Panel builders buy our control cabinets with a 24 V supply already on the rail. We need our own DIN rail switching power supply to replace the bought-in units.

1. Supply: mains of 100 to 240 V nominal, plus or minus 10%, 50 or 60 Hz. Output: isolated 24 V DC, at least 100 W continuous. The voltage can be raised by at least 2 V from the front, where a sign shows that the output is live.
2. Full output in cabinet air at 40 °C. The cabinet has no forced air, and nobody services the unit. Neighbours may touch both sides; 50 mm stays free above and 25 mm below.
3. It fits 35 mm top-hat rails to IEC 60715, 7.5 and 15 mm deep, with lips 1 or 1.5 mm thick. One person snaps it on with at most 60 N at the bottom edge, and releases it with a flat screwdriver and at most 40 N.
4. At most 45 mm wide and 150 mm high, with everything that sticks out. Its front is at most 150 mm from the panel on the deeper rail.
5. At most 0.7 kg, because cabinets are shipped with units on the rail.
6. Mains line, neutral and earth arrive from below, load wires from above, two for each polarity. Screw terminals to IEC 60947-7-4 for 18 to 12 AWG, tightened from the front to 0.73 N·m.
7. IP20. At least 6 mm creepage between mains and output. Test voltages: 3 kV AC from mains to output, 1.5 kV AC from mains to earth.
8. 200,000 a year, at a works cost of 13 euros or less.
9. The maker is a sheet-metal and electronics works. Final assembly is by hand with ordinary screwdrivers, without skilled wiremen, in at most 8 minutes a unit.

# The design

**What the brief comes down to**

The output is 100 W, and I size for 120 W (24 V, 5 A) to leave room for low mains. I budget 17 W of loss, which must leave without a fan while neighbours may cover both sides. So air has to rise through the case from bottom to top. The weight is small: 0.6 kg, about 63 mm in front of the rail, pulls on the upper lip with 6 N × 63 / 35 = 11 N. The harder mechanical cases are the snap onto the rail and the terminal screws.

**Fitting 120 W into a narrow case**

1. *One main board along the side.* A board parallel to the back could be about 42 × 145 mm at the brief's limits, or 6,100 mm². Along the side it is 103.5 × 121.6 mm, or 12,600 mm², and stands parallel to the rising air. The case is 40 mm wide, 125.2 mm high and 113.5 mm deep. That leaves 32 mm over the board for components and 3.4 mm under it for solder joints.

2. *A flyback converter.* A forward converter needs a large output choke beside its transformer. A flyback stores the energy in the transformer itself. With 300 µH, 3.9 A peak and 65 kHz it handles ½ × 300 µH × 3.9² × 65 kHz = 148 W, against 137 W needed. That takes a current back at zero in every cycle, so at least 183 V of rectified mains; the power on 115 V and below must be worked out with the bulk capacitor. On 32 turns and a 13.4 mm round leg (141 mm²) the flux is 300 µH × 3.9 / (32 × 141 mm²) = 0.26 T. The centre legs leave a 0.7 mm gap.

3. *Output pins moved away from the core.* The core counts as mains. The secondary is triple-insulated wire, bare only at its pins. Their row stands 20 mm from the core's axis and the primary's row 16 mm. The bare wraps end 18.25 mm from the axis and the core at 11 mm, which leaves 7.25 mm. A row at 16 mm would leave 3.25 mm and fail the 6 mm limit.

**Getting 17 W out without a fan**

4. *Vents above and below.* A fan would need service. The cover has 58 hexagons at each end, 6.2 mm across flats, or 58 × 33.3 = 1,930 mm² of opening.

5. *An aluminium chassis with a steel cover.* The chassis is a U of 5052-H32, 1.52 mm thick, that forms the back and both sides. Unfolded it is about 260 × 124 mm, so it weighs 0.13 kg; the same in steel weighs 0.38 kg and takes the unit to about 0.85 kg. It also spreads heat better than steel. The cover lies outside the main heat path, so the cost aim decides for 0.76 mm galvanised steel.

6. *Extruded heat bars.* The MOSFET and the output diode lose 4 W each. Each is screwed to a 6063 bar that reaches from the board to the chassis side. Over 15.5 mm of a web 6 × 40 mm the drop is 4 × 0.0155 / (200 × 0.00024) = 1.3 K. A folded 1.5 mm angle would drop about 5 K and offer little thread. Both bars use one section, so one extrusion die serves.

**Snapping onto two kinds of rail**

7. *Fixed hooks above, a sprung steel slider below.* A one-piece plastic foot would relax under constant load in a warm cabinet, and a screwed clamp does not snap. The bracket is 1.21 mm steel with a 35.6 mm recess for the 35 mm rail. The slider is 0.76 mm steel, case-hardened, with 4 mm of travel.

8. *A leaning catch.* It leans 20 degrees, so the spring wedges the lip against the bracket and takes up thickness. It reaches 2.4 mm behind a 1 mm lip. Behind a 1.5 mm lip it loses 0.5 / tan 20° = 1.4 mm, which leaves 1.0 mm.

9. *Spring force.* Eleven coils of 0.7 mm wire on a 3.9 mm mean diameter give about 3.2 N/mm. Squeezed 4 mm at rest and 8 mm when drawn, the spring gives 13 and 26 N.

10. *A ramp at 47 degrees.* It ends 6.7 mm behind the rail's face, 0.8 mm short of the panel on a 7.5 mm rail. At a friction of 0.34 the catch needs an estimated 115 N. Pressed at the bottom edge, 79.3 mm from the hooks, that is 115 × 35 / 79.3 = 51 N.

**Seven wires, and none inside**

11. *Terminal boards on pin headers.* Loose leads would mean seven wires and fourteen hand-soldered joints. Two small boards stand across the main board instead, joined to it by right-angle headers of four and three pins. Their tongues enter slots in the chassis.

12. *Rising-cage terminals.* A screw that bears directly on the wire cuts strands. Here the M3 screw pushes on a brass blade and draws a steel cage up under the wire. At 0.73 N·m it pulls about 0.73 / (0.2 × 0.003) = 1,200 N, and that force closes within cage, screw, blade and wire. The cage's ends lap, so the thread is 1.85 mm long. All seven poles share one cage, contact and screw.

13. *Earth by its own screw.* A tinned brass bracket on the input board is screwed to the chassis side from outside.

**Making it at 200,000 a year**

- Chassis and cover: progressive dies. Bends keep a radius, holes stay clear of them, and vent webs are 1.0 mm.
- Rail bracket: formed first, then trimmed by side cams, so that both rail seats lie in one plane.
- Slider, cage, contact, earth bracket: stamped, tumbled and plated; the slider and cage are also case-hardened.
- Spring holder, terminal housings, bobbin, choke base: moulded, with draft. The wire entries need one slide.
- Heat bars: extruded, sawn, drilled, tapped.
- Core halves and choke ring: pressed and fired ferrite; the core halves are ground.
- Insulating sheet, choke partition and label: die cut.
- Terminal screws: headed, thread rolled, hardened.
- Latch spring: coiled. Coil pins: cut from wire, chamfered and tinned. Windings: machine wound. Boards: etched, placed, soldered.

**Bought**

- 800 V MOSFET. It sees 373 V of rectified mains at 264 V plus about 130 V reflected, before the spike.
- 200 V dual Schottky diode, thermal pad, headers, green LED and spacer.
- M3 screws, ten of them countersunk with small heads and four with low heads, washers, and the circuit's small components.

**Order of assembly**

1. Wind the bobbin, close and tape the core; wind the choke and glue it to its base.
2. Press the poles into their housings and solder the terminal boards.
3. Screw the power devices to their bars; solder everything to the main board and drive four board screws.
4. Stick the insulating sheet into the chassis. Slide the boards in askew, then swing them until the tongues enter the far side.
5. Drive four bar screws and the earth screw.
6. Spread the cover's legs over the chassis; drive three side screws and one rear screw.
7. Put slider, spring and holder into the bracket and fix it with two screws. Add the label.

Steps 5 to 7 take eleven screws.

**Check against the brief**

1. Output: missed as yet. The control circuit, capacitors, fuse and trimmer aren't in the program; their values, places and tracks must be worked out, and the circuit tried, before boards are ordered. It is to give 120 W, and 88% or 106 W at 90 V; adjustable to 28 V; green LED. To be tested.
2. Heat: meant for full load at 40 °C on 115 V and 50 °C on 230 V, with 40 mm free above and 20 mm below. To be tested with neighbours touching, also with 120 W at 100 V, where the mains current is highest, and with 106 W at 90 V. As nobody services the unit, the capacitors' life at that heat must be worked out when they are chosen.
3. Rail: both depths fit at nominal size, with only 0.8 mm to the panel on the shallower one; to be tested on rails at their limits. The 1.0 mm hold behind a 1.5 mm lip is the weak spot; to be tested, also with the shocks of shipping. If it slips, the catch must reach further. Snap-on is an estimated 51 N, to be tested; it would exceed 60 N at a friction of about 0.36 and the ramp would lock at a friction of 0.43, so the plating must stay smooth. A softer spring would lower the force, but not prevent locking. Release is 26 N of spring plus guide friction, to be tested.
4. Size: met. 40 mm wide (limit 45); 131.5 mm high, or 135.5 mm with the catch drawn (limit 150); front 113.5 + 6.5 + 15 = 135 mm from the panel (limit 150).
5. Mass: an estimated 0.6 kg of the 0.7 kg allowed, not shown yet. The parts in the program weigh 0.45 kg, without the circuit's small components; these must stay under 0.25 kg and are to be weighed once chosen.
6. Terminals: met for number, direction and wire room (3.18 × 4 mm in the open cage; 12 AWG is 2.05 mm solid, about 2.4 mm stranded). Torque and wire pull are to be tested.
7. Safety: the widest opening is a 9.2 mm wire window, so no 12 mm finger passes; IP20 is to be tested with the standard test finger, whose tip is narrower. Creepage is 7.25 mm at the transformer; elsewhere it depends on the boards' tracks and is to be checked on the finished boards. Test voltages are to be tested.
8. Volume: the dies and moulds suit it. Cost: not costed; all parts, the missing circuit's too, and the labour must be summed against 13 euros before tools are ordered. The steel cover, the shared bar section, the common poles and the headers serve it.
9. Labour: no loose wires, and the limit to screwdrivers is met. Hex sockets on the four board screws of step 3 would need a hex key, and ordinary pan heads, 2.4 mm high, would run 0.4 mm into the insulating sheet as the boards swing in. So these screws have a cross recess in a 1.65 mm head, which passes the sheet by 0.3 mm. The 8 minutes are to be tested.

design.py (build123d, millimetres) builds the pieces and their assembly, and ends with product, the parts list, where each made piece names the folder of its shop programs. Its other words: bodies: what moves as one, the first standing still; joins: how the copies of a body hold; joints: a tree, each at 0 in the pose drawn; stops: copies that meet at the end of a range; couples: gears, screws, belts and cables; springs: their two ends; order: each copy with the way it comes from, and how far; show: about six seconds of the product at work; stands: false if it is held, hung or bolted down; mounted: what a wall, door or bench holds; in_place: wound, tied or threaded where it sits; yearly: how many are made in a year; spec: the ratings, loads, sizes and flows of such a product; turn: leaves its place by turning; tools: tool points with their payload. Part 1 of 2:

FILE: design.py
"""DIN rail switching power supply: 90-264 V AC in, 24 V 5 A out.

Full load is to hold to 50 C on 230 V and to 40 C on 115 V, half load at 60 C; from 100 V down to 90 V the load is to fall to 88%.
The case has its back on x = 0, its middle on y = 0 and its underside on z = 0.
Places on the main board are (depth from the back, height above the underside).
"""
from math import cos, radians, sin, tan

from build123d import *


# Case
WIDTH, HEIGHT, DEPTH = 40, 125.2, 113.5
WALL, COVER_T, SEAM = 1.52, 0.76, 0.2
SIDE = WIDTH / 2 - WALL
BOW, CROWN_HALF, CROWN_ANGLE, BOW_ANGLE = 6, 20, 3.5, 10
BOW_RADII = [20, 90, 50, 90, 20]
FRONT = BOW - DEPTH
LAP, LAP_W, LAP_NECK, BACK_DROP = 8.5, 37, (2, 5), 0.7
VENT_AF, VENT_PITCH, VENT_ROWS, VENT_FIRST = 6.2, 7.2, 13, -8.5
SMALL_VENT_AF, SMALL_VENTS = 4.2, [(-100, -14.4), (-93.5, -14.4)]
WIRE_WINDOW_X, WIRE_WINDOW_W = -96.6, 9.2
TAB_W, TAB_L, TAB_R, TAB_RELIEF, TAB_X, TAB_HOLE = 9, 9.5, 0.61, 0.8, -95.7, 5
FRONT_TAB_DROP = 9
REAR_SCREW_Z = 119.8
LABEL_SIZE, LABEL_Z = (28.5, 6, 0.1), 93.4

# M3 screws
M3, M3_CLEAR, CSK_D, WASHER_T, PLAIN_T = 3, 3.4, 5.4, 0.8, 0.5
M3_PITCH, M3_CORE, TAP_LEAD = 0.5, 2.5, 1.5
SHORT_SCREW, LONG_SCREW, PAN_SCREW = 4, 6, 10
WALL_COLLAR, COVER_COLLAR = 1.3, 0.85

# Rail foot for IEC 60715 TH35-7.5 and TH35-15: hooks and catch wedge its lips; the ramp ends 6.7 behind the rail's face, 0.8 off the panel
RAIL_W, RAIL_LIP = 35, 1
RAIL_TOP, RAIL_RECESS, RAIL_FLOOR, RAIL_SLOT = 79.3, 35.6, 6.5, 1.6
RAIL_BOTTOM = RAIL_TOP - RAIL_RECESS
BRACKET_T, BRACKET_R, BRACKET_W = 1.21, 0.61, 32
BRACKET_TOP, FLANGE_END, WING_END, WING_GAP = 89.5, 30, 10, 1.5
HOOK_X, HOOK_REACH, HOOK_WEDGE = 10.5, 2.7, 0.35
BRACKET_SCREWS, BRACKET_HOLE = [(9, 76.1), (0, 56.4)], 3.8
REST_Z, REST_W, REST_WINDOW = 75, 7, (7, 10)
HOOD_W, HOOD_H, HOOD_TOP, HOOD_END, HOOD_NOSE_W = 25.8, 4.3, 51, 5, 21
HOOD_SLOT, SCREW_LAND = 2, 4.1

# Slider, spring and spring holder
SLIDER_T, SLIDER_R, SLIDER_W, SLIDER_END = 0.76, 0.4, 14.5, -6.3
PLAY, TRAVEL = 0.2, 4
SLIDER_X = BRACKET_T + HOOD_H + PLAY
CATCH_REACH, CATCH_ANGLE, JOGGLE_ANGLE, LIP_ANGLE, LIP_L = 2.4, 20, 55, 47, 4.6
CATCH_NIP, GUIDE_PLAY = 0.4, 0.1  # a rail keeps the slider this far off its stop; play over and under the toes
LEG_TOPS, LEG_W = (42, 20.2), 5
LEG_Y = SLIDER_W / 2 + SLIDER_R + SLIDER_T
TOE_X, TOE_L = 1.8, 5.5  # toes run under the hood
LEG_NOTCH = LEG_W + TOE_L + 0.5
OPENING_W = 12.4
WINDOW, WINDOW_TOP, TONGUE_W = 8.8, 29.2, 4.6
RIB_Z, RIB_L, RIB_W, RIB_H = 9.3, 13, 3, 0.7
PULL_Z, PULL_SLOT = -2, (9.4, 1.8)
SPRING_D, SPRING_WIRE, SPRING_COILS, SPRING_FREE = 4.6, 0.7, 11, 20.3
SPRING_X, SPRING_TOP, SPRING_L = 3.4, 27, 16.3
HOLDER_FLOOR, HOLDER_WALL, STOP_H, STOP_L, HEAD_STEP = 1, 1.4, 2.8, 5, (12, 0.6, 1.3)

# Boards
BOARD_T, BOARD_Y, BOARD_EDGE, BOARD_BACK, BOARD_FRONT = 1.6, -15.1, 1.8, 2, 105.5
BOARD_TOP = BOARD_Y + BOARD_T
SLOT_W, BACK_SLOT_L, BACK_SLOTS = 2, 8.2, (107.7, 19)
TERMINAL_BOARD_DEPTH = 86.8
FOOT_TONGUE, HEAD_TONGUE_L = (-9, 2), 1.6
CHOKE_DRILL, PIN_DRILL, HEADER_DRILL, CONTACT_DRILL = 1, 1.3, 1.8, 2
TRIMMER_AT, TRIMMER_AXIS, TRIMMER_HOLE = (100, 91), 5.3, 4.5
LED_AT, LED_SPACER, LED_H, LED_PITCH, LED_DRILL, LED_HOLE = (-12, -13), 16, 21.2, 2.54, 0.9, 3.8
SHEET_T, SHEET_FROM, SHEET_TO = 0.25, 3.5, 102.5

# Screw terminals to IEC 60947-7-4, for 18 to 12 AWG stripped 5 mm, and 0.73 N m
POLE_Y, POLE_INSET = 2.2, 9
OUT_POLES, OUT_PITCH = 4, 6.35
IN_POLES, IN_PITCH = 3, 7.62
OUT_TONGUE, IN_TONGUE = (-6, 5.5), (-3.5, 5.5)
OUT_BOARD_L, IN_BOARD_L = 24, 29.5
BLOCK_BACK, BLOCK_FRONT, BLOCK_H, BLOCK_END = 5.6, 7.8, 18, 0.4  # the cover shuts the block in
NOSE_H, BLOCK_WALL = 13.8, 1.2
TURRET_W, TURRET_H, DRIVER_HOLE = 6.8, 4.5, 4.1
FUNNEL_Z, FUNNEL, THROAT_Z, THROAT = 8.2, (5.5, 9.4), 6.2, (3.4, 4.6)
POCKET, POCKET_H = (5.5, 4.7), 15.3  # inside of a pole
CAGE_T, CAGE_R, CAGE_W, CAGE_L, CAGE_FLOOR, CAGE_TRAVEL = 0.91, 0.46, 5, 4.2, 3.8, 4
CAGE_ROOF, GUARD_W, GUARD_Z = 2 * CAGE_T + 0.03, 2.2, 0.2
GUARD_Y = CAGE_L / 2 + CAGE_R + CAGE_T
CONTACT_T, CONTACT_R, STRIP_L = 1.21, 1, 5
CONTACT_Y = CAGE_L / 2 - STRIP_L - CONTACT_T / 2  # the contact's post stops the wire
BLADE_TOP = CAGE_FLOOR + CAGE_TRAVEL + CONTACT_T
CAGE_TOP = BLADE_TOP + CAGE_ROOF
BLADE_W, POST_W, POST_H, TAIL_W, TAIL_L = 2.4, 4.8, 6, 1.3, 3.2
BARB_W, BARB_Z, BARB_BITE, BARB_SEAT = 5.2, 0.8, 0.15, 3
CLAMP_SCREW_L, CLAMP_HEAD, CLAMP_SLOT, CLAMP_POINT = 7, (4.6, 2.4), (0.8, 1), 0.35

# Flyback transformer on a PQ 32/25 core
TRANSFORMER_AT = (33, 104)
CORE_L, CORE_W, CORE_H, CORE_YOKE, CORE_Z = 32, 22, 12.5, 4.5, 1
CORE_LEG, CORE_WINDOW, CORE_MOUTH, AIR_GAP = 13.4, 27.5, 19, 0.7
BOBBIN_BORE, BOBBIN_WALL, BOBBIN_FLANGE = 13.8, 1.3, 26.9
BOBBIN_Z = CORE_Z + CORE_YOKE
BOBBIN_L = 2 * (CORE_H - CORE_YOKE) - 0.4
COIL_Z, COIL_L = BOBBIN_Z + BOBBIN_WALL + 0.1, BOBBIN_L - 2 * (BOBBIN_WALL + 0.1)
# the primary's halves lie on both sides of the secondary, which keeps the leakage inductance near 3 uH
LAYERS = {"Inner primary winding": 0.85, "Barrier tape": 0.15, "Secondary winding": 2.4, "Second barrier tape": 0.15,
          "Outer primary winding": 0.85, "Layer tape": 0.15, "Auxiliary winding": 0.4, "Outer tape": 0.15}
# thickness of a winding's ends, their height above the board, and their pins
WINDING_ENDS = {"Inner primary winding": (0.75, 1.2, (3, 9)), "Outer primary winding": (0.75, 2, (9, 4)),
                "Secondary winding": (1.2, 1.2, (5, 6, 7, 8)), "Auxiliary winding": (0.3, 1.2, (1, 2))}
# the core counts as mains; the triple-insulated secondary is bare only at its pins, 7 or more from the core
PIN_ROWS, PIN_PITCH, PIN_RAIL, STANDOFF, FOOT_D = (-16, 20), 7.6, (4.6, 27), 2.9, 2
END_WINDOW, END_SPREAD = (-2 * PIN_ROWS[0] - PIN_RAIL[0], 11), 0.6
PIN_D, PIN_IN, PIN_OUT, PIN_POINT, PIN_HOLE = 1, 5.7, 2.8, 0.15, 1.1
TAPE_T = 0.15

# Common-mode choke on an 18 x 10 x 8 ring
CHOKE_AT, CHOKE_PINS, CHOKE_BASE, CHOKE_WIRE = (71, 23.2), (12, 10), (17, 14, 3), 0.8
RING_OD, RING_ID, RING_W, CHOKE_BUILD, CHOKE_BULGE, CHOKE_ARC = 18, 10, 8, 2, 0.3, 130
RING_Z = CHOKE_BASE[2] + RING_OD / 2 + 1.4
PARTITION = (9.7, 12, 2)

# Heat bars and insulated TO-220 devices
# the thermal paste under the diode and the bars isn't drawn
BAR_WEB, BAR_HEAD, BAR_HEAD_T, BAR_SCREW = 6, 8, 4.5, 3.5
BAR_H = SIDE - BOARD_TOP
DIODE_BAR = {"face": 65, "from": 82, "to": 122, "wall": (90.5, 106.3), "board": (88, 117), "device": 111.6, "pad": 0}
SWITCH_BAR = {"face": 45, "from": 12, "to": 58, "wall": (18, 48), "board": (28, 54), "device": 48, "pad": 0.3}
PAD_W, PAD_H = 18, 22
DEVICE_W, DEVICE_H, DEVICE_T, DEVICE_TAB = 10.2, 15.8, 4.7, 2.7
DEVICE_Z, DEVICE_HOLE_Z, DEVICE_CRANK = 4, 16.5, 2.5
DEVICE_LEADS = [(-5, 2.54), (-9, 0), (-5, -2.54)]  # the middle one takes 12.7 of lead

# Right-angle pin headers from the terminal boards to the main board: pins, pitch, middle
OUT_HEADER, IN_HEADER = (4, 3.96, -15), (3, 7.92, -18.5)
HEADER_PIN, HEADER_BODY, HEADER_RISE, HEADER_INSET = 1.14, (3.96, 3.2), 5, 3.5

# Earth bracket on the input board, screwed to the far side
EARTH_T, EARTH_W, EARTH_H, EARTH_LEG, EARTH_COLLAR = 0.91, 11, 9, 6, 1
EARTH_Y, EARTH_TAIL = -13.5, 4

DRAFT = 0.5
BASE = (Align.CENTER, Align.CENTER, Align.MIN)
FAR_SIDE = Plane((0, WIDTH / 2, 0), x_dir=(-1, 0, 0), z_dir=(0, 1, 0))


def strip(points, thickness, radii):
    """Section of a bent strip: metal lies left of the points; radii are the inner ones."""
    corners = [Vector(p) for p in points]
    radii = radii if isinstance(radii, list) else [radii] * (len(corners) - 2)
    outer = [(b - a).cross(c - b).Z > 0 for a, b, c in zip(corners, corners[1:], corners[2:])]
    left = [(b - a).normalized().rotate(Axis.Z, 90) for a, b in zip(corners, corners[1:])]
    mitres = [(a + b) / (1 + a.dot(b)) for a, b in zip(left[:1] + left, left + left[-1:])]
    other = [p + m * thickness for p, m in zip(corners, mitres)]
    with BuildSketch() as section:
        with BuildLine():
            FilletPolyline(corners, radius=[r + thickness * o for r, o in zip(radii, outer)])
            FilletPolyline(other, radius=[r + thickness * (not o) for r, o in zip(radii, outer)])
            Line(corners[0], other[0])
            Line(corners[-1], other[-1])
        make_face()
    return section.sketch


def outline(*corners):
    """A face from corners (x, y) or (x, y, radius)."""
    with BuildSketch() as face:
        with BuildLine():
            Polyline([c[:2] for c in corners], close=True)
        make_face()
        for x, y, radius in (c for c in corners if len(c) == 3):
            fillet(face.vertices().sort_by_distance((x, y, 0))[0], radius)
    return face.sketch


def symmetric(*corners):
    """An outline from its right half."""
    return outline(*corners, *[(-c[0], *c[1:]) for c in reversed(corners) if c[0]])


def span(x0, x1, y0, y1, radius=0, mode=Mode.ADD):
    """A rectangle of the open sketch, by its edges."""
    with Locations(((x0 + x1) / 2, (y0 + y1) / 2)):
        if radius:
            RectangleRounded(abs(x1 - x0), abs(y1 - y0), radius, mode=mode)
        else:
            Rectangle(abs(x1 - x0), abs(y1 - y0), mode=mode)


def tapped_collar(thickness, height):
    """Extruded M3 collars at the open locations, whose z points out of the case."""
    top = (Align.CENTER, Align.CENTER, Align.MAX)
    Cylinder((M3 + thickness) / 2, thickness + height, align=top)
    Cylinder(M3 / 2, thickness + height, align=top, mode=Mode.SUBTRACT)


def bow(inset=0):
    """Corners (x, z) of the bowed front, from the top down."""
    drop = CROWN_HALF * tan(radians(CROWN_ANGLE))
    foot = CROWN_HALF + (BOW - drop) / tan(radians(BOW_ANGLE))
    half = [(BOW, foot), (drop, CROWN_HALF)]
    return [(inset - DEPTH + x, HEIGHT / 2 + z) for x, z in [*half, (0, 0), *[(x, -z) for x, z in half[::-1]]]]


def block_length(poles, pitch):
    return poles * pitch + 2 * BLOCK_END


def pole_places(poles, pitch):
    return [(k - (poles - 1) / 2) * pitch for k in range(poles)]


# Cover tabs: origin on the cover's outer edge, x out through the side, y into the case
CROWN = Pos(-DEPTH, 0, HEIGHT / 2) * Rot(Y=-CROWN_ANGLE)
TABS = [
    Plane(CROWN * Plane((0, -WIDTH / 2, -FRONT_TAB_DROP), x_dir=(0, -1, 0), z_dir=(0, 0, 1)).location),
    Plane((TAB_X, -WIDTH / 2, 0), x_dir=(0, -1, 0), z_dir=(-1, 0, 0)),
    Plane((WIRE_WINDOW_X, WIDTH / 2, HEIGHT), x_dir=(0, 1, 0), z_dir=(-1, 0, 0)),
]
COVER_SCREWS = [tab.location * Pos(0, TAB_HOLE) * Rot(Y=90) for tab in TABS]
BAR_SCREWS = [FAR_SIDE.location * Pos(bar["face"] - BAR_SCREW, z) for bar in (DIODE_BAR, SWITCH_BAR) for z in bar["wall"]]
EARTH_SCREW = FAR_SIDE.location * Pos(TERMINAL_BOARD_DEPTH + BOARD_T + EARTH_H / 2, POLE_INSET - EARTH_Y)
BACK_THREADS = [Plane.YZ.location * Pos(y, z) for y, z in [*BRACKET_SCREWS, (0, REAR_SCREW_Z)]]


def make_chassis():
    edge, y = COVER_T + SEAM, WIDTH / 2
    with BuildPart() as chassis:
        with BuildSketch():
            add(strip([(-DEPTH, -y), (0, -y), (0, y), (-DEPTH, y)], WALL, WALL))
        extrude(amount=HEIGHT)
        with BuildSketch(Plane.XZ):
            front = [(*corner, radius) for corner, radius in zip(bow(edge), BOW_RADII)]
            # the back is lower than the sides, and clears the cover's bends
            rear = [(-LAP_NECK[1], edge), (-2 * WALL - SEAM, edge + BACK_DROP), (1, edge + BACK_DROP)]
            add(outline(*rear, *[(x, HEIGHT - z) for x, z in rear[::-1]], (FRONT + edge, HEIGHT - edge, 1), *front, (FRONT + edge, edge, 1)))
        extrude(amount=WIDTH, both=True, mode=Mode.INTERSECT)
        # slots for the main board's tongues
        with BuildSketch(Plane.YZ):
            with Locations([(BOARD_Y + BOARD_T / 2, z) for z in BACK_SLOTS]):
                RectangleRounded(SLOT_W, BACK_SLOT_L, 0.3)
        extrude(amount=-WALL, mode=Mode.SUBTRACT)
        # slots for the terminal boards
        with BuildSketch(FAR_SIDE):
            depth = TERMINAL_BOARD_DEPTH + (BOARD_T - SLOT_W) / 2
            span(depth, depth + SLOT_W, *[HEIGHT - POLE_INSET + end for end in OUT_TONGUE], 0.3)
            span(depth, depth + SLOT_W, *[POLE_INSET - end for end in IN_TONGUE], 0.3)
        extrude(amount=-WALL, mode=Mode.SUBTRACT)
        with Locations(*COVER_SCREWS, *BAR_SCREWS, EARTH_SCREW):
            CounterSinkHole(M3_CLEAR / 2, CSK_D / 2, WALL, 90)
        with Locations(BACK_THREADS):
            tapped_collar(WALL, WALL_COLLAR)
    return chassis.part


def vent_places():
    step = VENT_PITCH * cos(radians(30))
    return [(VENT_FIRST - row * step, y) for row in range(VENT_ROWS) for y in pole_places(4 + row % 2, VENT_PITCH)]


def make_cover():
    t = COVER_T
    path = [(t, HEIGHT - LAP), (t, HEIGHT), (FRONT, HEIGHT), *bow(), (FRONT, 0), (t, 0), (t, LAP)]
    ends = [(HEIGHT - t, HEIGHT - POLE_INSET, block_length(OUT_POLES, OUT_PITCH)), (0, POLE_INSET, block_length(IN_POLES, IN_PITCH))]
    with BuildPart() as cover:
        with BuildSketch(Plane.XZ):
            add(strip(path, t, [t, t, *BOW_RADII, t, t]))
        extrude(amount=WIDTH / 2, both=True)
        # the rear flanges are narrower than the case
        with BuildSketch():
            add(outline((2, LAP_W / 2), (2, WIDTH / 2), (-LAP_NECK[1], WIDTH / 2), (-LAP_NECK[0], LAP_W / 2, 1)))
            mirror(about=Plane.XZ)
        extrude(amount=HEIGHT, mode=Mode.SUBTRACT)
        fillet(cover.edges().filter_by(Axis.X).filter_by_position(Axis.X, 0, t).filter_by_position(Axis.Z, LAP - 1, HEIGHT - LAP + 1), 1)
        # tapped tabs inside the chassis sides
        root = WALL + t + TAB_R + 0.05
        for tab in TABS:
            with Locations(tab):
                Box(2 * root, 4 * t, TAB_W + 2 * TAB_RELIEF, mode=Mode.SUBTRACT)
            with BuildSketch(tab):
                add(strip([(-root, 0), (-WALL, 0), (-WALL, TAB_L)], t, TAB_R))
            extrude(amount=TAB_W / 2, both=True)
        with Locations([screw * Pos(Z=-WALL) for screw in COVER_SCREWS]):
            tapped_collar(t, COVER_COLLAR)
        with Locations(BACK_THREADS[-1]):
            Hole(M3_CLEAR / 2, t)
        # slots for the terminals' screw turrets, trimmer and LED holes
        with BuildSketch(Plane.YZ.offset(-DEPTH)):
            for _, pole, length in ends:
                with Locations((POLE_Y, pole)):
                    RectangleRounded(length + 0.6, TURRET_W + 0.8, 0.3)
            with Locations((BOARD_TOP + TRIMMER_AXIS, TRIMMER_AT[1])):
                Circle(TRIMMER_HOLE / 2)
            with Locations((POLE_Y - LED_AT[0], HEIGHT - POLE_INSET + LED_AT[1])):
                Circle(LED_HOLE / 2)
        extrude(amount=BOW + t, mode=Mode.SUBTRACT)
        # vents and wire windows
        for face, _, length in ends:
            with BuildSketch(Plane.XY.offset(face)):
                with Locations((WIRE_WINDOW_X, POLE_Y)):
                    RectangleRounded(WIRE_WINDOW_W, length, 0.3)
                with Locations(vent_places()):
                    RegularPolygon(VENT_AF / 2, 6, major_radius=False)
        with BuildSketch(Plane.XY.offset(HEIGHT - t)):
            with Locations(SMALL_VENTS):
                RegularPolygon(SMALL_VENT_AF / 2, 6, major_radius=False)
        extrude(amount=t, mode=Mode.SUBTRACT)
    return cover.part


def make_bracket_pressing():
    """The rail bracket as it is formed, before trimming and piercing."""
    t, y = BRACKET_T, BRACKET_W / 2
    foot, roof = HOOD_W / 2, HOOD_W / 2 - HOOD_H
    with BuildPart() as pressing:
        with BuildSketch(Plane.XY.offset(FLANGE_END)):
            add(strip([(HOOK_X, y), (0, y), (0, -y), (HOOK_X, -y)], t, BRACKET_R))
        extrude(amount=BRACKET_TOP - FLANGE_END)
        # wings below the flanges
        with BuildSketch(Plane.YZ):
            neck, wing = y - t - BRACKET_R, FLANGE_END - WING_GAP
            add(symmetric((y, WING_END, 1.5), (y, wing, 1), (neck, wing, 0.6), (neck, FLANGE_END)))
        extrude(amount=t)
        # hood that guides the slider, raised below a slot
        with BuildSketch(Plane.YZ):
            span(-foot, foot, 0, HOOD_TOP)
            add(symmetric((foot, HOOD_TOP), (foot, HOOD_TOP + HOOD_SLOT, 1.8)))
            with Locations(BRACKET_SCREWS[1]):
                Circle(SCREW_LAND, mode=Mode.SUBTRACT)
            with Locations((0, REST_Z)):
                RectangleRounded(*REST_WINDOW, 1.2)
        extrude(amount=t, mode=Mode.SUBTRACT)
        with BuildSketch(Plane.XY.offset(HOOD_END)):
            add(outline((0, -foot), (t, -foot), (t + HOOD_H, -roof, 1.2), (t + HOOD_H, roof, 1.2),
                        (t, foot), (0, foot), (HOOD_H, roof), (HOOD_H, -roof)))
        extrude(amount=HOOD_TOP - HOOD_END)
        # lanced tongue: a third rest for the upper rail lip
        with BuildSketch(Plane.XY.offset(REST_Z)):
            root = REST_WINDOW[0] / 2
            add(strip([(0, root), (0, root - 2.4), (RAIL_FLOOR, root - 2.4)], t, BRACKET_R))
        extrude(amount=REST_W / 2, both=True)
        fillet(pressing.edges(Select.LAST).filter_by(Axis.Y).group_by(Axis.X)[-1], 2)
    return pressing.part


def hood_opening():
    """Right half of the hood's opening: ledges over the slider's toes, and a notch for each leg."""
    ledge, notch, (upper, lower) = OPENING_W / 2, LEG_Y + PLAY, LEG_TOPS
    return [(notch, lower - LEG_NOTCH), (notch, lower), (ledge, lower), (ledge, upper - LEG_NOTCH), (notch, upper - LEG_NOTCH), (notch, upper)]


def rail_seat():
    """What is cut from each flange (x, z): shoulder, floor and the hook's wedge, with a relief in both corners."""
    slot, lip, tip = RAIL_FLOOR + RAIL_SLOT, RAIL_FLOOR + RAIL_LIP, RAIL_TOP - HOOK_REACH
    with BuildSketch() as seat:
        span(BRACKET_T + BRACKET_R + 1, HOOK_X + 2, FLANGE_END - 1, BRACKET_TOP + 2)
        add(outline((0, FLANGE_END), (5.6, FLANGE_END, 1.5), (HOOK_X, RAIL_BOTTOM - 6, 2), (HOOK_X, RAIL_BOTTOM - 1, 0.8),
                    (slot, RAIL_BOTTOM, 1), (RAIL_FLOOR, RAIL_BOTTOM), (RAIL_FLOOR, RAIL_TOP), (lip, RAIL_TOP), (slot, RAIL_TOP - HOOK_WEDGE),
                    (slot + 0.6, tip, 0.8), (HOOK_X, tip, 0.8), (HOOK_X, BRACKET_TOP, 3.5), (0, BRACKET_TOP)), mode=Mode.SUBTRACT)
        with Locations(Pos(RAIL_FLOOR - 0.5, RAIL_TOP + 0.1) * Rot(Z=-55)):
            SlotOverall(3.2, 1.5)
        with Locations((RAIL_FLOOR - 0.1, RAIL_BOTTOM + 0.1)):
            Circle(0.7)
    return seat.sketch


def make_rail_bracket():
    t, y, seat = BRACKET_T, BRACKET_W / 2, rail_seat()
    with BuildPart() as bracket:
        add(make_bracket_pressing())
        with BuildSketch(Plane.XZ.offset(y), Plane.XZ.offset(-y)):
            add(seat)
        extrude(amount=t + BRACKET_R, both=True, mode=Mode.SUBTRACT)
        # the hood's nose clears the cover's flange
        with BuildSketch(Plane.YZ):
            span(-y, y, 0, WING_END)
            add(symmetric((HOOD_NOSE_W / 2, HOOD_END, 1.5), (HOOD_NOSE_W / 2, WING_END)), mode=Mode.SUBTRACT)
            add(symmetric(*hood_opening()))
        extrude(amount=RAIL_FLOOR, mode=Mode.SUBTRACT)
        with Locations([place * Pos(Z=t) for place in BACK_THREADS[:2]]):
            CounterSinkHole(BRACKET_HOLE / 2, CSK_D / 2, t, 90)
    return bracket.part


def make_slider():
    t, r, x, y = SLIDER_T, SLIDER_R, SLIDER_X, SLIDER_W / 2
    # the catch leans, so that the spring wedges a lip of 1 or 1.5 against the floor; the ramp falls from its crest
    lean, ramp = Vector(0, 1).rotate(Axis.Z, -CATCH_ANGLE), Vector(0, -1).rotate(Axis.Z, LIP_ANGLE)
    nip = Vector(RAIL_FLOOR + RAIL_LIP - GUIDE_PLAY, RAIL_TOP - RAIL_W + CATCH_NIP)
    setback = (r + t) / tan(radians(CATCH_ANGLE + LIP_ANGLE) / 2)
    crest = nip + lean * ((CATCH_REACH - (r + t) * (1 - lean.X)) / lean.Y + setback)
    knee = nip - lean * 2 * CATCH_NIP
    path = [crest + ramp * (setback + LIP_L), crest, knee, (x, knee.Y - (knee.X - x) / tan(radians(JOGGLE_ANGLE))), (x, SLIDER_END)]
    with BuildPart() as slider:
        with BuildSketch(Plane.XZ):
            add(strip(path, t, r))
        extrude(amount=y, both=True)
        fillet(slider.faces().sort_by(Axis.X)[-1].edges().sort_by(SortBy.LENGTH)[:2], 1.2)
        # bowed end, screwdriver slot and spring window
        with BuildSketch(Plane.YZ.offset(x)):
            span(-y, y, SLIDER_END, 0)
            add(symmetric((2.5, SLIDER_END, 15), (y, SLIDER_END + 0.6, 1.5), (y, 0)), mode=Mode.SUBTRACT)
            with Locations((0, PULL_Z)):
                SlotOverall(*PULL_SLOT)
            add(symmetric((0, PULL_Z - 2.8, 0.8), (2.8, PULL_Z)))
            span(-WINDOW / 2, WINDOW / 2, WINDOW_TOP - WINDOW, WINDOW_TOP, 1)
        extrude(amount=t, mode=Mode.SUBTRACT)
        # tongue that bears on the spring
        with BuildSketch(Plane.XZ):
            add(strip([(HOLDER_FLOOR + 0.4, SPRING_TOP), (x + t, SPRING_TOP), (x + t, WINDOW_TOP)], t, r))
        extrude(amount=TONGUE_W / 2, both=True)
        # four legs with toes
        for top in LEG_TOPS:
            with BuildSketch(Plane.XY.offset(top)):
                add(strip([(TOE_X, -LEG_Y), (x + t, -LEG_Y), (x + t, LEG_Y), (TOE_X, LEG_Y)], t, r))
            extrude(amount=-LEG_W)
            with BuildSketch(Plane.XZ.offset(LEG_Y - t), Plane.XZ.offset(-LEG_Y)):
                add(outline((TOE_X, top), (HOOD_H - GUIDE_PLAY, top), (HOOD_H - GUIDE_PLAY, top + TOE_L, 0.6), (TOE_X, top + TOE_L, 0.6)))
            extrude(amount=t)
        # stiffening rib
        for face, mode in ((x + t, Mode.ADD), (x, Mode.SUBTRACT)):
            with BuildSketch(Plane.YZ.offset(face)):
                with Locations((0, RIB_Z)):
                    SlotOverall(RIB_L + 2 * RIB_H, RIB_W + 2 * RIB_H, rotation=90)
            extrude(amount=RIB_H, taper=45, mode=mode)
    return slider.part


def make_spring_holder():
    """Lies on its floor, y along the slider."""
    foot, seat = HOOD_W / 2 - 2 * PLAY, SPRING_TOP - SPRING_L
    trough, top = SPRING_D / 2 + PLAY, HOOD_H - PLAY
    with BuildPart() as holder:
        with BuildSketch():
            span(HOLDER_FLOOR - foot, foot - HOLDER_FLOOR, seat - HOLDER_WALL, HOOD_TOP + HOOD_SLOT - PLAY, 1.8)
            with Locations(BRACKET_SCREWS[1]):
                Circle(SCREW_LAND + PLAY, mode=Mode.SUBTRACT)
        extrude(amount=HOLDER_FLOOR)
        # stepped head that closes the hood
        with BuildSketch(Plane.XZ.offset(-HOOD_TOP)):
            add(symmetric((foot - HOLDER_FLOOR, HOLDER_FLOOR), (foot - top, top, 1)))
        extrude(amount=HOLDER_WALL)
        draft(holder.faces(Select.LAST).filter_by(Axis.Y), Plane.XY.offset(HOLDER_FLOOR), 1)
        with BuildSketch(Plane.XY.offset(HOLDER_FLOOR)):
            span(-HEAD_STEP[0] / 2, HEAD_STEP[0] / 2, HOOD_TOP - HEAD_STEP[1], HOOD_TOP + HEAD_STEP[1], 0.4)
        extrude(amount=HEAD_STEP[2])
        # trough whose end seats the spring
        with BuildSketch(Plane.XY.offset(HOLDER_FLOOR)):
            add(symmetric((trough + HOLDER_WALL, seat - HOLDER_WALL), (trough + HOLDER_WALL, WINDOW_TOP - WINDOW - 2),
                          (trough, WINDOW_TOP - WINDOW - 2), (trough, seat)))
        extrude(amount=BRACKET_T + top - HOLDER_FLOOR, taper=DRAFT)
        # stop under the upper legs, with buttresses, and ribs that lead its load to the trough
        with BuildSketch(Plane.XY.offset(HOLDER_FLOOR)):
            stop = LEG_TOPS[0] - LEG_W - TRAVEL
            span(0, LEG_Y, stop - HOLDER_WALL, stop)
            span(LEG_Y - HOLDER_WALL, LEG_Y, stop - STOP_L, stop)
            span(trough + PLAY, trough + HOLDER_WALL - 0.1, seat, stop)
            mirror(about=Plane.YZ)
        extrude(amount=STOP_H)
        # runners that carry the slider's legs over their whole travel
        with BuildSketch(Plane.XY.offset(HOLDER_FLOOR)):
            span(LEG_Y - SLIDER_T - 2 * PLAY, LEG_Y + 2 * PLAY, seat - PLAY, LEG_TOPS[0] + TOE_L + PLAY, 0.5)
            mirror(about=Plane.YZ)
        extrude(amount=TOE_X - GUIDE_PLAY - HOLDER_FLOOR)
    return holder.part


def make_tube(outer, wall, length):
    with BuildPart() as tube:
        with BuildSketch():
            Circle(outer / 2)
            Circle(outer / 2 - wall, mode=Mode.SUBTRACT)
        extrude(amount=length)
    return tube.part


def make_latch_spring():
    return make_tube(SPRING_D, SPRING_WIRE, SPRING_L)


def make_label():
    with BuildPart() as label:
        with BuildSketch():
            RectangleRounded(*LABEL_SIZE[:2], 0.5)
        extrude(amount=LABEL_SIZE[2])
    return label.part


def make_insulating_sheet():
    with BuildPart() as sheet:
        with BuildSketch() as shape:
            span(SHEET_FROM, SHEET_TO, 1, HEIGHT - 1)
            span(-TAB_X - TAB_W / 2 - 1, SHEET_TO, 0, TAB_L + 1, mode=Mode.SUBTRACT)  # clears the cover's lower tab
            fillet(shape.vertices(), 2)
        extrude(amount=SHEET_T)
    return sheet.part


def board_screws():
    return [(bar["face"] + BAR_WEB / 2, z) for bar in (DIODE_BAR, SWITCH_BAR) for z in bar["board"]]


def device_place(bar):
    return bar["face"] - bar["pad"], bar["device"]


def header_pins(header, far):
    """Places on a terminal board; far is the way along x to the far side of the case."""
    pins, pitch, middle = header
    return [(far * (BOARD_TOP + HEADER_INSET - POLE_Y), middle - y) for y in pole_places(pins, pitch)]


def main_header_pins():
    """Places on the main board: the input header's, the output header's."""
    depth = TERMINAL_BOARD_DEPTH + BOARD_T + HEADER_RISE
    return ([(depth, POLE_INSET - y) for _, y in header_pins(IN_HEADER, 1)],
            [(depth, HEIGHT - POLE_INSET + y) for _, y in header_pins(OUT_HEADER, -1)])


def earth_tails():
    return [(SIDE - POLE_Y - EARTH_TAIL, EARTH_Y - y) for y in pole_places(2, EARTH_W - EARTH_T)]


def led_pins():
    return [(0, y) for y in pole_places(2, -LED_PITCH)]


def transformer_pins():
    """Two rows of four, and a ninth that joins the primary's halves and keys the transformer."""
    return [(x, y) for x in PIN_ROWS for y in pole_places(4, PIN_PITCH)] + [(PIN_ROWS[0], 0)]


def choke_pins():
    return [(x, y) for x in pole_places(2, CHOKE_PINS[0]) for y in pole_places(2, CHOKE_PINS[1])]


def make_main_board():
    with BuildPart() as board:
        with BuildSketch() as shape:
            span(BOARD_BACK, BOARD_FRONT, BOARD_EDGE, HEIGHT - BOARD_EDGE)
            for z in BACK_SLOTS:
                span(PLAY, BOARD_BACK, z - BACK_SLOT_L / 2 + 0.3, z + BACK_SLOT_L / 2 - 0.3)
            depth = TERMINAL_BOARD_DEPTH - 0.1
            for ends in ([HEIGHT - POLE_INSET + e for e in FOOT_TONGUE], [POLE_INSET - e for e in FOOT_TONGUE]):
                span(depth, depth + BOARD_T + 0.2, *ends, mode=Mode.SUBTRACT)
            fillet(shape.vertices(), 0.5)
            with Locations(board_screws()):
                Circle(M3_CLEAR / 2, mode=Mode.SUBTRACT)
            with Locations(*main_header_pins()):
                Circle(HEADER_DRILL / 2, mode=Mode.SUBTRACT)
            with Locations(CHOKE_AT), Locations(choke_pins()):
                Circle(CHOKE_DRILL / 2, mode=Mode.SUBTRACT)
            devices = [(device_place(bar), DEVICE_LEADS) for bar in (DIODE_BAR, SWITCH_BAR)]
            for place, pins in [(TRANSFORMER_AT, transformer_pins()), *devices]:
                with Locations(place), Locations(pins):
                    Circle(PIN_DRILL / 2, mode=Mode.SUBTRACT)
        extrude(amount=BOARD_T)
    return board.part


def make_terminal_board(poles, pitch, length, tongue, far, pads, lamps=()):
    """y points to the wire entry; far is the way along x to the far side of the case."""
    foot, head = far * (BOARD_TOP - POLE_Y), far * (SIDE - 0.3 - POLE_Y)
    with BuildPart() as board:
        with BuildSketch() as shape:
            span(foot, head, -length, POLE_INSET - BOARD_EDGE)
            span(foot, foot - far * (BOARD_T + 0.6), FOOT_TONGUE[0] + 0.6, FOOT_TONGUE[1] - 0.6)
            span(head, head + far * HEAD_TONGUE_L, tongue[0] + 0.3, tongue[1] - 0.3)
            fillet(shape.vertices(), 0.5)
            with Locations([(x, CONTACT_Y) for x in pole_places(poles, pitch)]):
                Circle(CONTACT_DRILL / 2, mode=Mode.SUBTRACT)
            with Locations(pads):
                Circle(HEADER_DRILL / 2, mode=Mode.SUBTRACT)
            for lamp in lamps:
                with Locations(lamp), Locations(led_pins()):
                    Circle(LED_DRILL / 2, mode=Mode.SUBTRACT)
        extrude(amount=BOARD_T)
    return board.part


def make_output_board():
    return make_terminal_board(OUT_POLES, OUT_PITCH, OUT_BOARD_L, OUT_TONGUE, -1, header_pins(OUT_HEADER, -1), [LED_AT])


def make_input_board():
    return make_terminal_board(IN_POLES, IN_PITCH, IN_BOARD_L, IN_TONGUE, 1, header_pins(IN_HEADER, 1) + earth_tails())


def make_funnel():
    """The room of one wire entry."""
    with BuildPart() as funnel:
        for y, z, size in ((BLOCK_FRONT, FUNNEL_Z, FUNNEL), (POCKET[1] / 2 - PLAY, THROAT_Z, THROAT)):
            with BuildSketch(Plane.XZ.offset(-y)):
                with Locations((0, z)):
                    Rectangle(*size)
        loft(ruled=True)
    return funnel.part


def make_pocket():
    """The room of one pole's cage, contact and screw head."""
    back = CONTACT_Y - CONTACT_T / 2
    with BuildPart() as pocket:
        with BuildSketch():
            Rectangle(*POCKET)
        extrude(amount=POCKET_H, taper=DRAFT)
        with BuildSketch():
            span(-BLADE_W / 2 - 3 * PLAY, BLADE_W / 2 + 3 * PLAY, back - PLAY, 0)
        extrude(amount=POCKET_H, taper=DRAFT)
        # seat of the contact's post, whose barbs plough into its sides
        with BuildSketch():
            span(BARB_BITE - BARB_W / 2, BARB_W / 2 - BARB_BITE, back - PLAY / 4, back + CONTACT_T + PLAY / 4)
        extrude(amount=POST_H + PLAY, taper=DRAFT)
        # slot of the cage's wire guard
        with BuildSketch():
            span(-GUARD_W / 2 - 2 * PLAY, GUARD_W / 2 + 2 * PLAY, 0, GUARD_Y + 1.5 * PLAY)
        extrude(amount=THROAT_Z, taper=DRAFT)
        # backed right out, the screw leaves the cage's thread as its head meets the shoulder, and turns free
        with BuildSketch():
            Circle(CLAMP_HEAD[0] / 2 + 1.5 * PLAY)
        extrude(amount=CAGE_TOP + CLAMP_SCREW_L - CLAMP_POINT + CLAMP_HEAD[1] - 0.05, taper=DRAFT)
        # cored out under the wire entry
        with BuildSketch():
            span(-POCKET[0] / 2, POCKET[0] / 2, GUARD_Y + 1.5 * PLAY + BLOCK_WALL, BLOCK_FRONT - BLOCK_WALL, 0.4)
        extrude(amount=FUNNEL_Z - FUNNEL[1] / 2 - BLOCK_WALL, taper=DRAFT)
    return pocket.part


def make_housing(poles, pitch):
    half = block_length(poles, pitch) / 2
    pocket, funnel = make_pocket(), make_funnel()
    with BuildPart() as housing:
        with BuildSketch():
            span(-half, half, -BLOCK_BACK, BLOCK_FRONT)
        extrude(amount=NOSE_H, taper=DRAFT)
        with BuildSketch():
            span(-half, half, -BLOCK_BACK, POCKET[0] / 2 + BLOCK_WALL)
        extrude(amount=BLOCK_H, taper=DRAFT)
        with BuildSketch(Plane.XY.offset(BLOCK_H)):
            RectangleRounded(2 * (half - PLAY), TURRET_W, 0.5)
        extrude(amount=TURRET_H, taper=DRAFT)
        with GridLocations(pitch, 0, poles, 1):
            add(pocket, mode=Mode.SUBTRACT)
            add(funnel, mode=Mode.SUBTRACT)
            with Locations((0, 0, BLOCK_H)):
                Cone(DRIVER_HOLE / 2, DRIVER_HOLE / 2 + 0.05, TURRET_H, align=BASE, mode=Mode.SUBTRACT)
    return housing.part


def make_output_housing():
    block = make_housing(OUT_POLES, OUT_PITCH)
    with BuildPart() as housing:
        add(block)
        # rib that backs the cover's top tab while its screw is started
        with BuildSketch():
            span(POLE_Y - SIDE + COVER_T + PLAY, PLAY - block_length(OUT_POLES, OUT_PITCH) / 2, -PLAY, BLOCK_WALL)
        extrude(amount=NOSE_H, taper=DRAFT)
    return housing.part


def make_input_housing():
    return make_housing(IN_POLES, IN_PITCH)


def make_cage(tapped=True):
    """Folded strip whose ends lap as the roof. The screw bears on the contact's blade and draws the floor up against the wire."""
    t, half, floor = CAGE_T, CAGE_W / 2, CAGE_FLOOR - CAGE_T
    path = [(half - t - CAGE_R, BLADE_TOP + t), (-half, BLADE_TOP + t), (-half, floor), (half, floor), (half, CAGE_TOP), (-half, CAGE_TOP)]
    with BuildPart() as cage:
        with BuildSketch(Plane.XZ):
            add(strip(path, t, CAGE_R))
        extrude(amount=CAGE_L / 2, both=True)
        # guard that shuts the entry under the raised floor
        with BuildSketch(Plane.YZ):
            add(strip([(GUARD_Y, GUARD_Z), (GUARD_Y, CAGE_FLOOR), (0, CAGE_FLOOR)], t, CAGE_R))
        extrude(amount=GUARD_W / 2, both=True)
        if tapped:
            with Locations((0, 0, CAGE_TOP)):
                Hole(M3 / 2, CAGE_ROOF + CAGE_R)
    return cage.part


def make_contact():
    back, post, barb = CONTACT_Y - CONTACT_T / 2, POST_W / 2, BARB_W / 2
    with BuildPart() as contact:
        with BuildSketch(Plane.YZ):
            add(strip([(CAGE_L / 2, BLADE_TOP), (back, BLADE_TOP), (back, -TAIL_L)], CONTACT_T, CONTACT_R))
        extrude(amount=barb, both=True)
        # solder tail, barbed post and blade
        with BuildSketch(Plane.XZ):
            add(symmetric((TAIL_W / 2, -TAIL_L, 0.4), (TAIL_W / 2, 0), (post, 0, 0.4), (post, BARB_Z), (barb, BARB_Z), (barb, 2 * BARB_Z),
                          (post, BARB_SEAT), (post, POST_H, 0.8), (BLADE_W / 2, POST_H), (BLADE_W / 2, BLADE_TOP + 1)))
        extrude(amount=BLOCK_BACK, both=True, mode=Mode.INTERSECT)
    return contact.part


def make_terminal_screw():
    top = CLAMP_SCREW_L + CLAMP_HEAD[1]
    with BuildPart() as screw:
        with BuildSketch(Plane.XZ):
            add(outline((0, 0), (M3 / 2 - CLAMP_POINT, 0), (M3 / 2, CLAMP_POINT), (M3 / 2, CLAMP_SCREW_L),
                        (CLAMP_HEAD[0] / 2, CLAMP_SCREW_L), (CLAMP_HEAD[0] / 2, top, 0.3), (0, top)))
        revolve()
        with Locations((0, 0, top - CLAMP_SLOT[1])):
            Box(CLAMP_HEAD[0], *CLAMP_SLOT, align=BASE, mode=Mode.SUBTRACT)
    return screw.part


def make_core_half(stock=0):
    """Stock is what the outer legs stand higher as fired; then the centre leg is as high as they."""
    with BuildPart() as core:
        with BuildSketch():
            Rectangle(CORE_W, CORE_L)
            waist = [(CORE_LEG / 2 + 0.5, -3, 1), (CORE_W / 2, -CORE_MOUTH / 2), (CORE_W / 2, CORE_MOUTH / 2), (CORE_LEG / 2 + 0.5, 3, 1)]
            with PolarLocations(0, 2):
                add(outline(*waist), mode=Mode.SUBTRACT)
        extrude(amount=CORE_H + stock)
        with BuildSketch(Plane.XY.offset(CORE_YOKE)):
            Circle(CORE_WINDOW / 2)
            Rectangle(CORE_W, CORE_MOUTH)
        extrude(amount=CORE_H, mode=Mode.SUBTRACT)
        Cylinder(CORE_LEG / 2, CORE_H + stock if stock else CORE_H - AIR_GAP / 2, align=BASE)
    return core.part


def make_bobbin(seats=True):
    """It is moulded round its pins, whose seats are left free."""
    bore, rim, top = BOBBIN_BORE / 2, BOBBIN_FLANGE / 2, BOBBIN_Z + BOBBIN_L
    tube, ledge = bore + BOBBIN_WALL + 0.1, BOBBIN_Z + BOBBIN_WALL - 0.1
    with BuildPart() as bobbin:
        with BuildSketch(Plane.XY.offset(BOBBIN_Z)):
            span(*PIN_ROWS, 0.5 - CORE_MOUTH / 2, CORE_MOUTH / 2 - 0.5)
            Circle(tube, mode=Mode.SUBTRACT)
        extrude(amount=ledge - BOBBIN_Z)
        with BuildSketch(Plane.XZ):
            add(outline((bore + 0.15, BOBBIN_Z), (rim, BOBBIN_Z), (rim, ledge), (tube, COIL_Z), (tube, COIL_Z + COIL_L),
                        (rim, top - BOBBIN_WALL + 0.1), (rim, top), (bore, top)))
        revolve()
        # windows for the windings' ends
        with BuildSketch(Plane.XY.offset(BOBBIN_Z)):
            Rectangle(*END_WINDOW)
            Circle(tube, mode=Mode.SUBTRACT)
        extrude(amount=COIL_Z - BOBBIN_Z, mode=Mode.SUBTRACT)
        # pin rails on four feet
        with BuildSketch(Plane.XY.offset(ledge)):
            with Locations([(x, 0) for x in PIN_ROWS]):
                Rectangle(*PIN_RAIL)
        extrude(amount=STANDOFF - ledge, taper=1)
        with BuildSketch(Plane.XY.offset(STANDOFF)):
            with Locations([(x - FOOT_D / 2, y) for x in PIN_ROWS for y in (-PIN_PITCH, PIN_PITCH)]):
                Circle(FOOT_D / 2)
        extrude(amount=-STANDOFF, taper=1)
        if seats:
            with Locations(transformer_pins()):
                Cylinder(PIN_D / 2, PIN_IN, align=BASE, mode=Mode.SUBTRACT)
    return bobbin.part


def make_layer(name):
    """A winding or tape on the bobbin, over the layers before it."""
    names = list(LAYERS)
    build = sum(LAYERS[n] for n in names[:names.index(name) + 1])
    return make_tube(BOBBIN_BORE + 2 * (BOBBIN_WALL + 0.1 + build), LAYERS[name], COIL_L)


def make_winding(name):
    """Its ends go down through the bobbin's flange and are wrapped round their pins."""
    layer, (wire, height, pins) = make_layer(name), WINDING_ENDS[name]
    radius = layer.bounding_box().max.X - LAYERS[name] / 2
    with BuildPart() as winding:
        add(layer)
        for pin in (Vector(transformer_pins()[k - 1]) for k in pins):
            drop = Vector(pin.X, END_SPREAD * pin.Y).normalized() * radius
            with BuildSketch(Plane.XY.offset(height - COIL_Z)):
                SlotCenterPoint((drop + pin) / 2, pin, wire)
                with Locations(pin):
                    Circle(PIN_HOLE / 2 + wire)
                    Circle(PIN_HOLE / 2, mode=Mode.SUBTRACT)
            extrude(amount=wire)
            with Locations(drop + (0, 0, height - COIL_Z)):
                Cylinder(wire / 2, COIL_Z - height, align=BASE)
    return winding.part


def make_core_tape():
    with BuildPart() as tape:
        with BuildSketch(Plane.YZ):
            RectangleRounded(CORE_L + 2 * TAPE_T, 2 * (CORE_H + TAPE_T), TAPE_T)
            Rectangle(CORE_L, 2 * CORE_H, mode=Mode.SUBTRACT)
        extrude(amount=CORE_W / 2, both=True)
    return tape.part


def make_coil_pin():
    with BuildPart() as pin:
        Cylinder(PIN_D / 2, PIN_IN + PIN_OUT, align=BASE)
        chamfer(pin.edges().filter_by(GeomType.CIRCLE), PIN_POINT)
    return pin.part


def make_choke_ring():
    return make_tube(RING_OD, (RING_OD - RING_ID) / 2, RING_W)


def make_choke_winding():
    with BuildPart() as winding:
        with BuildSketch(Plane.XZ.rotated((0, 0, -CHOKE_ARC / 2))):
            span(RING_ID / 2 - CHOKE_BUILD, RING_OD / 2 + CHOKE_BUILD, -CHOKE_BUILD, RING_W + CHOKE_BUILD, CHOKE_BUILD)
            span(RING_ID / 2, RING_OD / 2, -CHOKE_BULGE, RING_W + CHOKE_BULGE, mode=Mode.SUBTRACT)
        revolve(revolution_arc=CHOKE_ARC)
        # both ends go through the base into the board
        with BuildSketch(Plane.XZ):
            with Locations([(x, y + RING_W / 2) for x, y in choke_pins() if x > 0]):
                Circle(CHOKE_WIRE / 2)
        extrude(amount=RING_Z + PIN_OUT)
    return winding.part


def make_choke_base():
    with BuildPart() as base:
        with BuildSketch():
            RectangleRounded(*CHOKE_BASE[:2], 1)
        extrude(amount=CHOKE_BASE[2], taper=1)
        # saddle that carries the ring
        with BuildSketch(Plane.XZ):
            span(-1.5, 1.5, CHOKE_BASE[2], RING_Z)
            with Locations((0, RING_Z)):
                Circle(RING_OD / 2, mode=Mode.SUBTRACT)
        extrude(amount=RING_W / 2, both=True)
        fillet(base.edges(Select.LAST).group_by(Axis.Z)[0], 0.5)
        with Locations(choke_pins()):
            Hole(PIN_HOLE / 2)
    return base.part


def make_choke_partition():
    """It stands across the ring's bore, between line and neutral."""
    with BuildPart() as partition:
        with BuildSketch():
            RectangleRounded(*PARTITION[:2], 1)
        extrude(amount=PARTITION[2])
    return partition.part


def bar_section():
    """The extruded section of both heat bars; the device's face is on x = 0."""
    under = BAR_H - BAR_HEAD_T
    return outline((0, 0, 0.4), (BAR_WEB, 0, 0.4), (BAR_WEB, BAR_H, 0.4), (-BAR_HEAD, BAR_H, 0.4), (-BAR_HEAD, under, 0.4), (0, under, 0.8))


def bar_threads(bar):
    """Mouth, way and tapped depth of each M3 hole in a heat bar."""
    return [*[((-BAR_SCREW, z - bar["from"], BAR_H), (0, 0, -1), BAR_HEAD_T + 1.5) for z in bar["wall"]],
            *[((BAR_WEB / 2, z - bar["from"], 0), (0, 0, 1), 6) for z in bar["board"]],
            ((0, bar["device"] - bar["from"], DEVICE_HOLE_Z), (1, 0, 0), BAR_WEB + 1.5)]


def make_heat_bar(bar):
    with BuildPart() as heat_bar:
        with BuildSketch(Plane.XZ):
            add(bar_section())
        extrude(amount=bar["from"] - bar["to"])
        for mouth, way, depth in bar_threads(bar):
            with Locations(Plane(mouth, z_dir=way)):
                Cylinder(M3 / 2, depth, align=BASE, mode=Mode.SUBTRACT)
                Cylinder(M3_CORE / 2, depth + TAP_LEAD, align=BASE, mode=Mode.SUBTRACT)
    return heat_bar.part


def make_diode_heat_bar():
    return make_heat_bar(DIODE_BAR)


def make_mosfet_heat_bar():
    return make_heat_bar(SWITCH_BAR)


def make_power_device():
    """Insulated TO-220 with its back on x = 0; the leads are cranked away from the heat bar."""
    root, top, crank = -DEVICE_TAB, DEVICE_Z + DEVICE_H, DEVICE_Z - DEVICE_CRANK
    with BuildPart() as device:
        with BuildSketch(Plane.XZ):
            span(-DEVICE_T, 0, DEVICE_Z, DEVICE_HOLE_Z - 3.4)
            span(-DEVICE_TAB, 0, DEVICE_Z, top)
        extrude(amount=DEVICE_W / 2, both=True)
        for x, y in DEVICE_LEADS:
            with BuildSketch(Plane.XZ.offset(-y)):
                add(strip([(root, DEVICE_Z), (root, crank), (x - 0.25, crank), (x - 0.25, -PIN_OUT)], 0.5, 0.5))
            extrude(amount=0.4, both=True)
        with Locations(Plane.YZ), Locations((0, DEVICE_HOLE_Z)):
            Hole(1.6)
    return device.part


def make_thermal_pad():
    """A TO-247 size, which covers the earthed bar behind the MOSFET's leads down to the board."""
    with BuildPart() as pad:
        with BuildSketch(Plane.YZ):
            span(-PAD_W / 2, PAD_W / 2, 0, PAD_H, 0.5)
            with Locations((0, DEVICE_HOLE_Z)):
                Circle(1.6, mode=Mode.SUBTRACT)
        extrude(amount=SWITCH_BAR["pad"])
    return pad.part


def make_header(pins, pitch):
    """Its strip stands on a terminal board; the pins turn toward +x."""
    half = HEADER_PIN / 2
    with BuildPart() as header:
        Box(HEADER_BODY[0], (pins - 1) * pitch + HEADER_BODY[0], HEADER_BODY[1], align=BASE)
        with BuildSketch(*[Plane.XZ.offset(y) for y in pole_places(pins, pitch)]):
            add(strip([(half, -TAIL_L), (half, HEADER_RISE - half), (HEADER_INSET + PIN_OUT, HEADER_RISE - half)], HEADER_PIN, 0.5))
        extrude(amount=half, both=True)
    return header.part


def make_led():
    """A 3 mm lamp on its leads."""
    with BuildPart() as led:
        with BuildSketch(Plane.XZ):
            add(outline((0, LED_SPACER), (1.9, LED_SPACER), (1.9, LED_SPACER + 1), (1.5, LED_SPACER + 1), (1.5, LED_H, 1.4), (0, LED_H)))
        revolve()
        with BuildSketch(Plane.XY.offset(-PIN_OUT)):
            with Locations(led_pins()):
                Rectangle(0.5, 0.5)
        extrude(amount=LED_SPACER + PIN_OUT)
    return led.part


def make_led_spacer():
    with BuildPart() as spacer:
        Cylinder(2.25, LED_SPACER, align=BASE)
        with Locations(led_pins()):
            Hole(0.4)
    return spacer.part


def make_countersunk_screw(length):
    """M3 with a cross recess and a small head, which thin sheet can take."""
    cone = (CSK_D - M3) / 2
    with BuildPart() as screw:
        with BuildSketch(Plane.XZ):
            add(outline((0, 0), (0, -length), (M3 / 2 - 0.3, -length), (M3 / 2, 0.3 - length), (M3 / 2, -cone),
                        (CSK_D / 2 - 0.1, -0.1), (CSK_D / 2 - 0.1, 0)))
        revolve()
        with BuildSketch(Plane.XZ, Plane.YZ):
            add(symmetric((0.4, -1.7), (1.6, 0)))
        extrude(amount=0.35, both=True, mode=Mode.SUBTRACT)
    return screw.part

def make_pan_screw(length):
    """ISO 7045 M3 with a cross recess."""
    with BuildPart() as screw:
        with BuildSketch(Plane.XZ):
            add(outline((0, -length), (M3 / 2 - 0.3, -length), (M3 / 2, 0.3 - length), (M3 / 2, 0), (2.8, 0), (2.8, 2.4, 1.4), (0, 2.4)))
        revolve()
        with BuildSketch(Plane.XZ, Plane.YZ):
            add(symmetric((0.4, 0.6), (1.7, 2.4)))
        extrude(amount=0.35, both=True, mode=Mode.SUBTRACT)
    return screw.part


def make_board_screw():
    """M3 with a cross recess; its low head passes the insulating sheet as the boards swing in."""
    with BuildPart() as screw:
        with BuildSketch(Plane.XZ):
            add(outline((0, -LONG_SCREW), (M3 / 2, -LONG_SCREW), (M3 / 2, 0), (2.85, 0), (2.85, 0.3), (1.7, 1.65, 1), (0, 1.65)))
        revolve()
        with BuildSketch(Plane.XZ, Plane.YZ):
            add(symmetric((0.4, 0), (1.6, 1.65)))
        extrude(amount=0.35, both=True, mode=Mode.SUBTRACT)
    return screw.part


def make_spring_washer():
    """DIN 127 M3, pressed flat and without its split"""
    return make_tube(6.2, 1.55, WASHER_T)


def make_plain_washer():
    """ISO 7092 M3."""
    return make_tube(6, 1.4, PLAIN_T)


def make_earth_bracket():
    """A channel on two solder tails; its tapped web, on x = 0, lies against the chassis."""
    t, y = EARTH_T, EARTH_W / 2
    near, far = TAIL_W / 2 - EARTH_TAIL, -TAIL_W / 2 - EARTH_TAIL
    with BuildPart() as bracket:
        with BuildSketch(Plane.XY.offset(-TAIL_L)):
            add(strip([(-EARTH_LEG, -y), (0, -y), (0, y), (-EARTH_LEG, y)], t, t))
        extrude(amount=TAIL_L + EARTH_H)
        with BuildSketch(Plane.XZ):
            add(outline((1, 0), (1, EARTH_H), (-EARTH_LEG, EARTH_H, 1), (-EARTH_LEG, 0, 0.5), (far, 0), (far, -TAIL_L, 0.4), (near, -TAIL_L, 0.4), (near, 0)))
        extrude(amount=y, both=True, mode=Mode.INTERSECT)
        with Locations(Plane.YZ.location * Pos(0, EARTH_H / 2)):
            tapped_collar(t, EARTH_COLLAR)
    return bracket.part


# Places in the product, whose lowest point is the slider's pull tab
LIFT = -SLIDER_END
CASE = Pos(Z=LIFT)
BACK = CASE * Plane.YZ.location
UNDER_BOARD = CASE * FAR_SIDE.offset(BOARD_Y - WIDTH / 2).location
ON_BOARD = UNDER_BOARD * Pos(Z=BOARD_T)
OUT_BOARD = CASE * Plane((-TERMINAL_BOARD_DEPTH, POLE_Y, HEIGHT - POLE_INSET), x_dir=(0, -1, 0), z_dir=(-1, 0, 0)).location
IN_BOARD = CASE * Plane((-TERMINAL_BOARD_DEPTH, POLE_Y, POLE_INSET), x_dir=(0, 1, 0), z_dir=(-1, 0, 0)).location
POLES = [*[OUT_BOARD * Pos(x, 0, BOARD_T) for x in pole_places(OUT_POLES, OUT_PITCH)],
         *[IN_BOARD * Pos(-x, 0, BOARD_T) for x in pole_places(IN_POLES, IN_PITCH)]]
TRANSFORMER = ON_BOARD * Pos(*TRANSFORMER_AT)
COIL = TRANSFORMER * Pos(Z=COIL_Z)
CHOKE = ON_BOARD * Pos(*CHOKE_AT)
RING = Pos(0, RING_W / 2, RING_Z) * Rot(X=90)
